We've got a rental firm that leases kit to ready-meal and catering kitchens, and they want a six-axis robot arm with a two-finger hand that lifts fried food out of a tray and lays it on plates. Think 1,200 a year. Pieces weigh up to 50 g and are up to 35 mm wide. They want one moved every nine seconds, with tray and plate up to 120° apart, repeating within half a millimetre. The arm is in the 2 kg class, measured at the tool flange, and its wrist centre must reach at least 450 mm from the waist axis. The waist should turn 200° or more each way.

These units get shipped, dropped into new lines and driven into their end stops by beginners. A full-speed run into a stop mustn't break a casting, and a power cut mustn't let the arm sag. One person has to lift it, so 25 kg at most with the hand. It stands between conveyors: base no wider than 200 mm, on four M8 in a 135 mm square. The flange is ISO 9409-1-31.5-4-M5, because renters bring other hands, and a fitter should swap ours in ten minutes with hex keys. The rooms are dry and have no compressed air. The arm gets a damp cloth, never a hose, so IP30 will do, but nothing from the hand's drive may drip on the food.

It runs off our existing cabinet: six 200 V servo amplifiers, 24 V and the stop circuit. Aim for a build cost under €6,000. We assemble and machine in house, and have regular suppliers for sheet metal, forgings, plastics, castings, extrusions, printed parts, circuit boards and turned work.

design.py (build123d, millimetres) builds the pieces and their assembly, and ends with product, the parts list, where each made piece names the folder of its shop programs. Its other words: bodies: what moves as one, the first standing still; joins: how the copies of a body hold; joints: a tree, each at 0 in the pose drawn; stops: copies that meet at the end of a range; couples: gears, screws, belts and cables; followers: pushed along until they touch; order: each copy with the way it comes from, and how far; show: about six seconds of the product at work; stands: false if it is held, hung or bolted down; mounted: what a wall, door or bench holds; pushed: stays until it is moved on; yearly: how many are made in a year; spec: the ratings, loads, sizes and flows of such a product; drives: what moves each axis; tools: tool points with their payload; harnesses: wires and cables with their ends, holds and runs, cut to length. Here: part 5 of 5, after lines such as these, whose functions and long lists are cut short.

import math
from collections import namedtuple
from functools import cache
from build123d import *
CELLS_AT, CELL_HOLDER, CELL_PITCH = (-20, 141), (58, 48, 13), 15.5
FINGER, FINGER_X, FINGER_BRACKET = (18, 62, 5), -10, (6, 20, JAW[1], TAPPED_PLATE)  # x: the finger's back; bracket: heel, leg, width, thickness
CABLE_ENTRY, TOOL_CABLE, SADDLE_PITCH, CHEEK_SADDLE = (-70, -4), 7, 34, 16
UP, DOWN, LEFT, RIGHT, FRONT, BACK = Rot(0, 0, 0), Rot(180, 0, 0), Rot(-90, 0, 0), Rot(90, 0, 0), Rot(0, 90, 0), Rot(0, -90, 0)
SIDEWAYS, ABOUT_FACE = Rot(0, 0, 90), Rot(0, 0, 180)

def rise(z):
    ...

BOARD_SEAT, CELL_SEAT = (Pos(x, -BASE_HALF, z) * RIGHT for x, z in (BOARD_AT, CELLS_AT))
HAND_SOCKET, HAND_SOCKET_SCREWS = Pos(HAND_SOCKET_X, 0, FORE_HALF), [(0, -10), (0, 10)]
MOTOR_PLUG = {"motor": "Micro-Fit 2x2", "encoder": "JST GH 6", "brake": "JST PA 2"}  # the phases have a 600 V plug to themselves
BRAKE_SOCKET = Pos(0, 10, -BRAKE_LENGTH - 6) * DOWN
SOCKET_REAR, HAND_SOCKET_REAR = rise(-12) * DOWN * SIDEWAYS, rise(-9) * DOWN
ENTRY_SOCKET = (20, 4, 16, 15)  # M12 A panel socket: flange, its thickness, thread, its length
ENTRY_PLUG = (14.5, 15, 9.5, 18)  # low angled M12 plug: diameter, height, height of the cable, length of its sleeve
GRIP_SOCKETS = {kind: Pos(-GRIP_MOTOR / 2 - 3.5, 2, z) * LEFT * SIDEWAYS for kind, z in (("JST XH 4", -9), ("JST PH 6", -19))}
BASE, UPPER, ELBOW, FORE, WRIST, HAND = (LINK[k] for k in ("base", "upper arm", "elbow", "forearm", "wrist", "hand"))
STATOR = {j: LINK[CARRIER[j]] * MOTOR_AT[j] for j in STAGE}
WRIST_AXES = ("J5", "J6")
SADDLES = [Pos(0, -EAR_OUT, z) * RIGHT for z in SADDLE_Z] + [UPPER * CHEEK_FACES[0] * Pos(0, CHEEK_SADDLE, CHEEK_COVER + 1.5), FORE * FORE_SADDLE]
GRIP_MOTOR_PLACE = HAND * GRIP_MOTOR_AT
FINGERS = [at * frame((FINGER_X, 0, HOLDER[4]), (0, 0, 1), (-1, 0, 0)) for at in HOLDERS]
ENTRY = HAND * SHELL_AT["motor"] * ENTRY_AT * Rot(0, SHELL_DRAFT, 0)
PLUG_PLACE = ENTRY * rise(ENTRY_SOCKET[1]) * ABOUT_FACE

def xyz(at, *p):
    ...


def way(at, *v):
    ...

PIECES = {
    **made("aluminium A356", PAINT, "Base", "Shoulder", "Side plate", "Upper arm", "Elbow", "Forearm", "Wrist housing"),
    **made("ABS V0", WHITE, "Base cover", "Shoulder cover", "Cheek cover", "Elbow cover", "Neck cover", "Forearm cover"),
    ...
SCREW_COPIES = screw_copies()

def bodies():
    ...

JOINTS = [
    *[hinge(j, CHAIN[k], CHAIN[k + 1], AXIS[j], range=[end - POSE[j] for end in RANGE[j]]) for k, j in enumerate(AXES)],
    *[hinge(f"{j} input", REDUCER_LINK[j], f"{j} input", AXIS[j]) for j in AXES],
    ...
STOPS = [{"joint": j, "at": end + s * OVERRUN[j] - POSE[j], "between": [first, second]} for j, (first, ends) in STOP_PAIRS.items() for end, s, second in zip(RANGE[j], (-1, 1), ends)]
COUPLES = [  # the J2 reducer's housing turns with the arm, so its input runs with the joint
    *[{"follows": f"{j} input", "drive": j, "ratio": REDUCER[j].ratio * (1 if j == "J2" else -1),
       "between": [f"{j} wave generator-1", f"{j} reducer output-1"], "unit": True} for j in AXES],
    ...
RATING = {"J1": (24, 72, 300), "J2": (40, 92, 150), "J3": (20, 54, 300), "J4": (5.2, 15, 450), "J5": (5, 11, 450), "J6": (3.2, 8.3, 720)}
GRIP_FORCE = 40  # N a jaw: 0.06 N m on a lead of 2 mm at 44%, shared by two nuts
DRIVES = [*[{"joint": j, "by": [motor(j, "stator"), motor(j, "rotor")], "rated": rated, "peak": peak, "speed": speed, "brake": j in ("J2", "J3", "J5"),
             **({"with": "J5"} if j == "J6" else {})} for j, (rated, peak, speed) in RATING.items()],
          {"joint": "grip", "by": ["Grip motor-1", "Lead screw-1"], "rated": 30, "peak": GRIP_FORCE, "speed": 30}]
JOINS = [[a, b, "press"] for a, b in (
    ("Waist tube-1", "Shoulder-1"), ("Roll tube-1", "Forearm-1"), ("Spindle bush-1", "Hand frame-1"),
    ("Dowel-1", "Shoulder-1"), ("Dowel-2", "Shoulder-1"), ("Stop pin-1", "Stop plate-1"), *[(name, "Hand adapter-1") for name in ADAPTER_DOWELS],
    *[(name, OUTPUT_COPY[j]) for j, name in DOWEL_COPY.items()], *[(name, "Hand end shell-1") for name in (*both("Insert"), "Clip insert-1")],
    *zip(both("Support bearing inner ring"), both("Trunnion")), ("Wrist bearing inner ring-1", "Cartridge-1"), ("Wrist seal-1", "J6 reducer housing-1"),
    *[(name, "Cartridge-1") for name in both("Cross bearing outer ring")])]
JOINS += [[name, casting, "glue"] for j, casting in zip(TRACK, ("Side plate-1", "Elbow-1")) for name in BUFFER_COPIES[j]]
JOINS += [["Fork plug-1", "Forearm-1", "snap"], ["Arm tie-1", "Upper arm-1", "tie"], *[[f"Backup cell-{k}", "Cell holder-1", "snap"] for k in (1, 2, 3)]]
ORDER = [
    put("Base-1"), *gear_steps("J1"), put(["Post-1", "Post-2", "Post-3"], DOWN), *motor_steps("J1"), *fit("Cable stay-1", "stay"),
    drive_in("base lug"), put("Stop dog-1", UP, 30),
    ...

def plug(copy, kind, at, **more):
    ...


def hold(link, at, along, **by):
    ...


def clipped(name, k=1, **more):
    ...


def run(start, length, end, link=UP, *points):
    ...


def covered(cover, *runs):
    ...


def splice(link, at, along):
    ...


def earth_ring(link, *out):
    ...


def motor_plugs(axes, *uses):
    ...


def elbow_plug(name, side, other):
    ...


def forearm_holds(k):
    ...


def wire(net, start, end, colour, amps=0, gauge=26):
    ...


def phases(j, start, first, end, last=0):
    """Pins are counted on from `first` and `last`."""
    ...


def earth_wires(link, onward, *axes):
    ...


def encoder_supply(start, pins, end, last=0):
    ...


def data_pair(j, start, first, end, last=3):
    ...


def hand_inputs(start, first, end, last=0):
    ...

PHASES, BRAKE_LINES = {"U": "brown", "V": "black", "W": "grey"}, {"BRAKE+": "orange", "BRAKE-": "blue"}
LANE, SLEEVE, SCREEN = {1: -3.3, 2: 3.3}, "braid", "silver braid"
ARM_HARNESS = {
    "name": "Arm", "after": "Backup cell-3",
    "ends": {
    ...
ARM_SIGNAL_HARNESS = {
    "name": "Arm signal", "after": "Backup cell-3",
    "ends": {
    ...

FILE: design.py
FOREARM_HARNESS = {
    "name": "Forearm", "after": "Backup cell-3",
    "ends": {
        **elbow_plug("elbow power", 1, "Arm"), **motor_plugs(WRIST_AXES, "motor"),
        "J5 brake": plug("J5 brake body-1", MOTOR_PLUG["brake"], STATOR["Brake"] * BRAKE_SOCKET),
        "forearm earth": earth_ring("forearm", 0.96, -0.28),
        "forearm PE": splice("forearm", (-138, -13, -8), (1, -0.4, -0.6))},
    "holds": forearm_holds(1),
    "runs": [
        *covered(SLEEVE, run("elbow", 143, "neck")),
        run("elbow power", 80, "elbow", ELBOW, (-14, 19, 71), (-26, 21, 68), (-40, 14, 59), (-46, 4, 52)),
        run("neck", 38, "J5 brake", FORE, (-151, -5, 4), (-158, -9, 9)),
        run("neck", 28, "forearm PE", FORE, (-148, -7, -2)),
        run("forearm PE", 75, "forearm earth", FORE, (-150, -14, 2), (-168, -24, 12)),
        run("forearm PE", 50, "J5 motor", FORE, (-132, -24, -8), (-128, -30, 6)),
        run("forearm PE", 94, "J6 motor", FORE, (-126, -11, -21), (-102, 9, -24.5), (-93, 16, -19), (-87, 28, -16))],
    "wires": [
        *[w for k, j in enumerate(WRIST_AXES) for w in phases(j, "elbow power", 3 * k, f"{j} motor")],
        *[wire(net, f"elbow power.{8 + k}", f"J5 brake.{k}", colour, 0.2) for k, (net, colour) in enumerate(BRAKE_LINES.items(), 1)],
        *earth_wires("forearm", ["elbow power.7"], *WRIST_AXES)]}
FOREARM_SIGNAL_HARNESS = {
    "name": "Forearm signal", "after": "Backup cell-3",
    "ends": {
        **elbow_plug("elbow signal", 1, "Arm signal"), **motor_plugs(WRIST_AXES, "encoder"),
        "hand inputs": plug("Hand socket-1", "JST GH 6", FORE * HAND_SOCKET * HAND_SOCKET_REAR, keyed="marked sleeves, and leads cut to reach one socket")},
    "holds": {**forearm_holds(2), "fork": hold(FORE, (-140, -11, 11), (1, -0.6, 0.6), body="forearm")},
    "runs": [
        *covered(SCREEN, run("elbow", 143, "neck"),
                 run("elbow signal", 85, "elbow", ELBOW, (-12, 15, 58), (-23, 17, 49), (-38, 19, 45), (-47, 10, 46)),
                 run("neck", 28, "fork", FORE, (-149, -2, 5))),
        run("neck", 37, "hand inputs", FORE, (-150, 2, 5), (-157, 0, 14)),
        run("fork", 60, "J5 encoder", FORE, (-131, -21, 13), (-128, -30, 4), (-112, -28, 0)),
        run("fork", 120, "J6 encoder", FORE, (-130, -11, 22), (-102, 9, 24.5), (-92, 17, 16), (-82, 25, 6), (-70, 25, 0))],
    "wires": [
        *[w for k, j in enumerate(WRIST_AXES) for w in (*encoder_supply("elbow signal", range(5 * k + 1, 5 * k + 4), f"{j} encoder"), *data_pair(j, "elbow signal", 5 * k + 3, f"{j} encoder"))],
        *hand_inputs("elbow signal", 10, "hand inputs"), wire("SCREEN", "elbow signal.17", "J6 encoder.6", "grey", gauge=28)]}
CELL_HARNESS = {
    "name": "Cells", "after": SCREW_COPIES["cell holder"][0],
    "ends": {"holder": {**plug("Cell holder-1", "lead", BASE * CELL_SEAT * Pos(-CELL_HOLDER[0] / 2, -CELL_PITCH, 5) * BACK * SIDEWAYS), "pitch": 2},
             "board": {"board": "Battery board-1", "ref": "J3"}},
    "runs": [run("holder", 55, "board", BASE, (-62, -71, 118), (-65, -71, 102))],
    "wires": [[net, f"holder.{pin}", f"board.{pin}", f"AWG26 flex {colour}", 0.01]
              for k in (1, 2, 3) for net, pin, colour in ((f"CELL{k}", 2 * k - 1, "red"), ("GND", 2 * k, "black"))]}
GRIP_NETS = {"motor": (("A+", "A-", "B+", "B-"), 0.7), "encoder": (("GRIP5V", "GRIP0V", "QA+", "QA-", "QB+", "QB-"), 0.05)}
GRIP_WIRES = [(net, f"{end}.{pin}", "AWG24 flex twisted black", amps) for end, (nets, amps) in GRIP_NETS.items() for pin, net in enumerate(nets, 1)]
GRIP_HARNESS = {  # the socket's leads are long enough to be plugged in before the shell goes on
    "name": "Grip", "after": SCREW_COPIES["end shell"][0],
    "ends": {"socket": {**plug("Entry socket-1", "lead", ENTRY * rise(-ENTRY_SOCKET[3]) * DOWN), "pitch": 1.4},
             **{end: plug("Grip motor-1", kind, GRIP_MOTOR_PLACE * at) for end, (kind, at) in zip(GRIP_NETS, GRIP_SOCKETS.items())}},
    "holds": {"fork": hold(HAND, (-50, 16, 0), (-1, 0, -0.5), body="hand")},
    "runs": [run("socket", 100, "fork", HAND, (-72, 4, 4), (-66, -16, 8), (-46, -18, 8), (-36, 0, 7)), run("fork", 27, "motor"), run("fork", 35, "encoder")],
    "wires": [[net, f"socket.{pin}", *rest] for pin, (net, *rest) in enumerate(GRIP_WIRES, 1)]}
HAND_HARNESS = {  # the loops have more slack than plating needs, for the ranges of the axes
    "name": "Hand", "after": "Entry plug-1",
    "ends": {"driver": {"by": "open", "at": [-125, 0, 198], "out": [-1, 0, 0]},
             "hand": plug("Entry socket-1", "M12 12", PLUG_PLACE * Pos(ENTRY_PLUG[3], 0, ENTRY_PLUG[2]) * FRONT, drawn="Entry plug-1")},
    "holds": {**{f"saddle {k}": hold(at, (0, 0, TOOL_CABLE / 2), (0, 1, 0), by=f"Cable saddle-{k}", after=f"Cable saddle-{k}") for k, at in enumerate(SADDLES, 1)},
              "clip": clipped("Hand clip")},
    "runs": covered(
        "spiral",
        run("driver", 660, "saddle 1", UP, (-200, 0, 190), (-255, -10, 150), (-240, -50, 90), (-190, -90, 50), (-120, -110, 25), (-45, -115, 30), (-12, -104, 80)),
        run("saddle 1", 144, "saddle 2"),
        run("saddle 2", 315, "saddle 3", UP, (-12, -85, 390), (-50, -40, 430), (-35, -40, 485), (20, -70, 500), (70, -75, 500)),
        run("saddle 3", 385, "saddle 4", UP, (122, -80, 560), (150, -105, 580), (185, -100, 565), (198, -55, 550), (215, -10, 532)),
        run("saddle 4", 430, "clip", UP, (305, 0, 472), (360, 0, 455), (430, 10, 425), (480, 10, 385), (460, -15, 352), (410, -10, 350)),
        run("clip", 118, "hand", HAND, (22, 41, 22), (-8, 52, 7))),
    "wires": [[net, f"driver.{pin}", f"hand.{pin}", *rest] for pin, (net, _, *rest) in enumerate(GRIP_WIRES, 1)]}

product = {
    "name": "Six-axis food plating robot arm with two-finger hand",
    "yearly": 1200,
    "pieces": PIECES,
    "bodies": bodies(),
    "joins": JOINS,
    "joints": JOINTS,
    "stops": STOPS,
    "followers": [{"joint": "dog", "between": ["Stop dog-1", SCREW_COPIES["J1 lug"][0]], "pushed": True}],
    "couples": COUPLES,
    "drives": DRIVES,
    "tools": [{"on": "Tool flange-1", "at": xyz(HAND), "payload_kg": 2}],
    "order": ORDER,
    "harnesses": [ARM_HARNESS, ARM_SIGNAL_HARNESS, FOREARM_HARNESS, FOREARM_SIGNAL_HARNESS, CELL_HARNESS, GRIP_HARNESS, HAND_HARNESS],
    "stands": False,
    "mounted": ["Base-1"],
    "show": [
        {"move": {"grip": -8}, "seconds": 0.5},
        {"move": {"J2": -14, "J3": -6, "J5": 20}, "seconds": 0.8},
        {"move": {"J1": -110, "J6": -60}, "seconds": 1.4},
        {"move": {"J2": 6, "J3": -12, "J4": 15, "J5": 6}, "seconds": 0.9},
        {"move": {"grip": 9}, "seconds": 0.6},
        {"move": {"J2": -14, "J3": -22, "J4": 0, "J5": 36}, "seconds": 0.8},
        {"move": {"J1": 0, "J6": 0}, "seconds": 1.2},
        {"move": {"J2": 0, "J3": 0, "J5": 0, "grip": 0}, "seconds": 0.8}],
    "spec": {"grams": 19900,
             "loads": [*({"joint": j, "newton_metres": rated} for j, (rated, _, _) in RATING.items()),
                       {"on": "Finger-1", "newtons": GRIP_FORCE, "way": way(FINGERS[0]), "at": xyz(FINGERS[0], FINGER[1], 0, 0)}],
             "ip": 30,  # the arm; the hand is open below for its jaws
             "mates": [["Tool flange-1", "PCD 31.5"], ["Base-1", "holes 135"]]}}
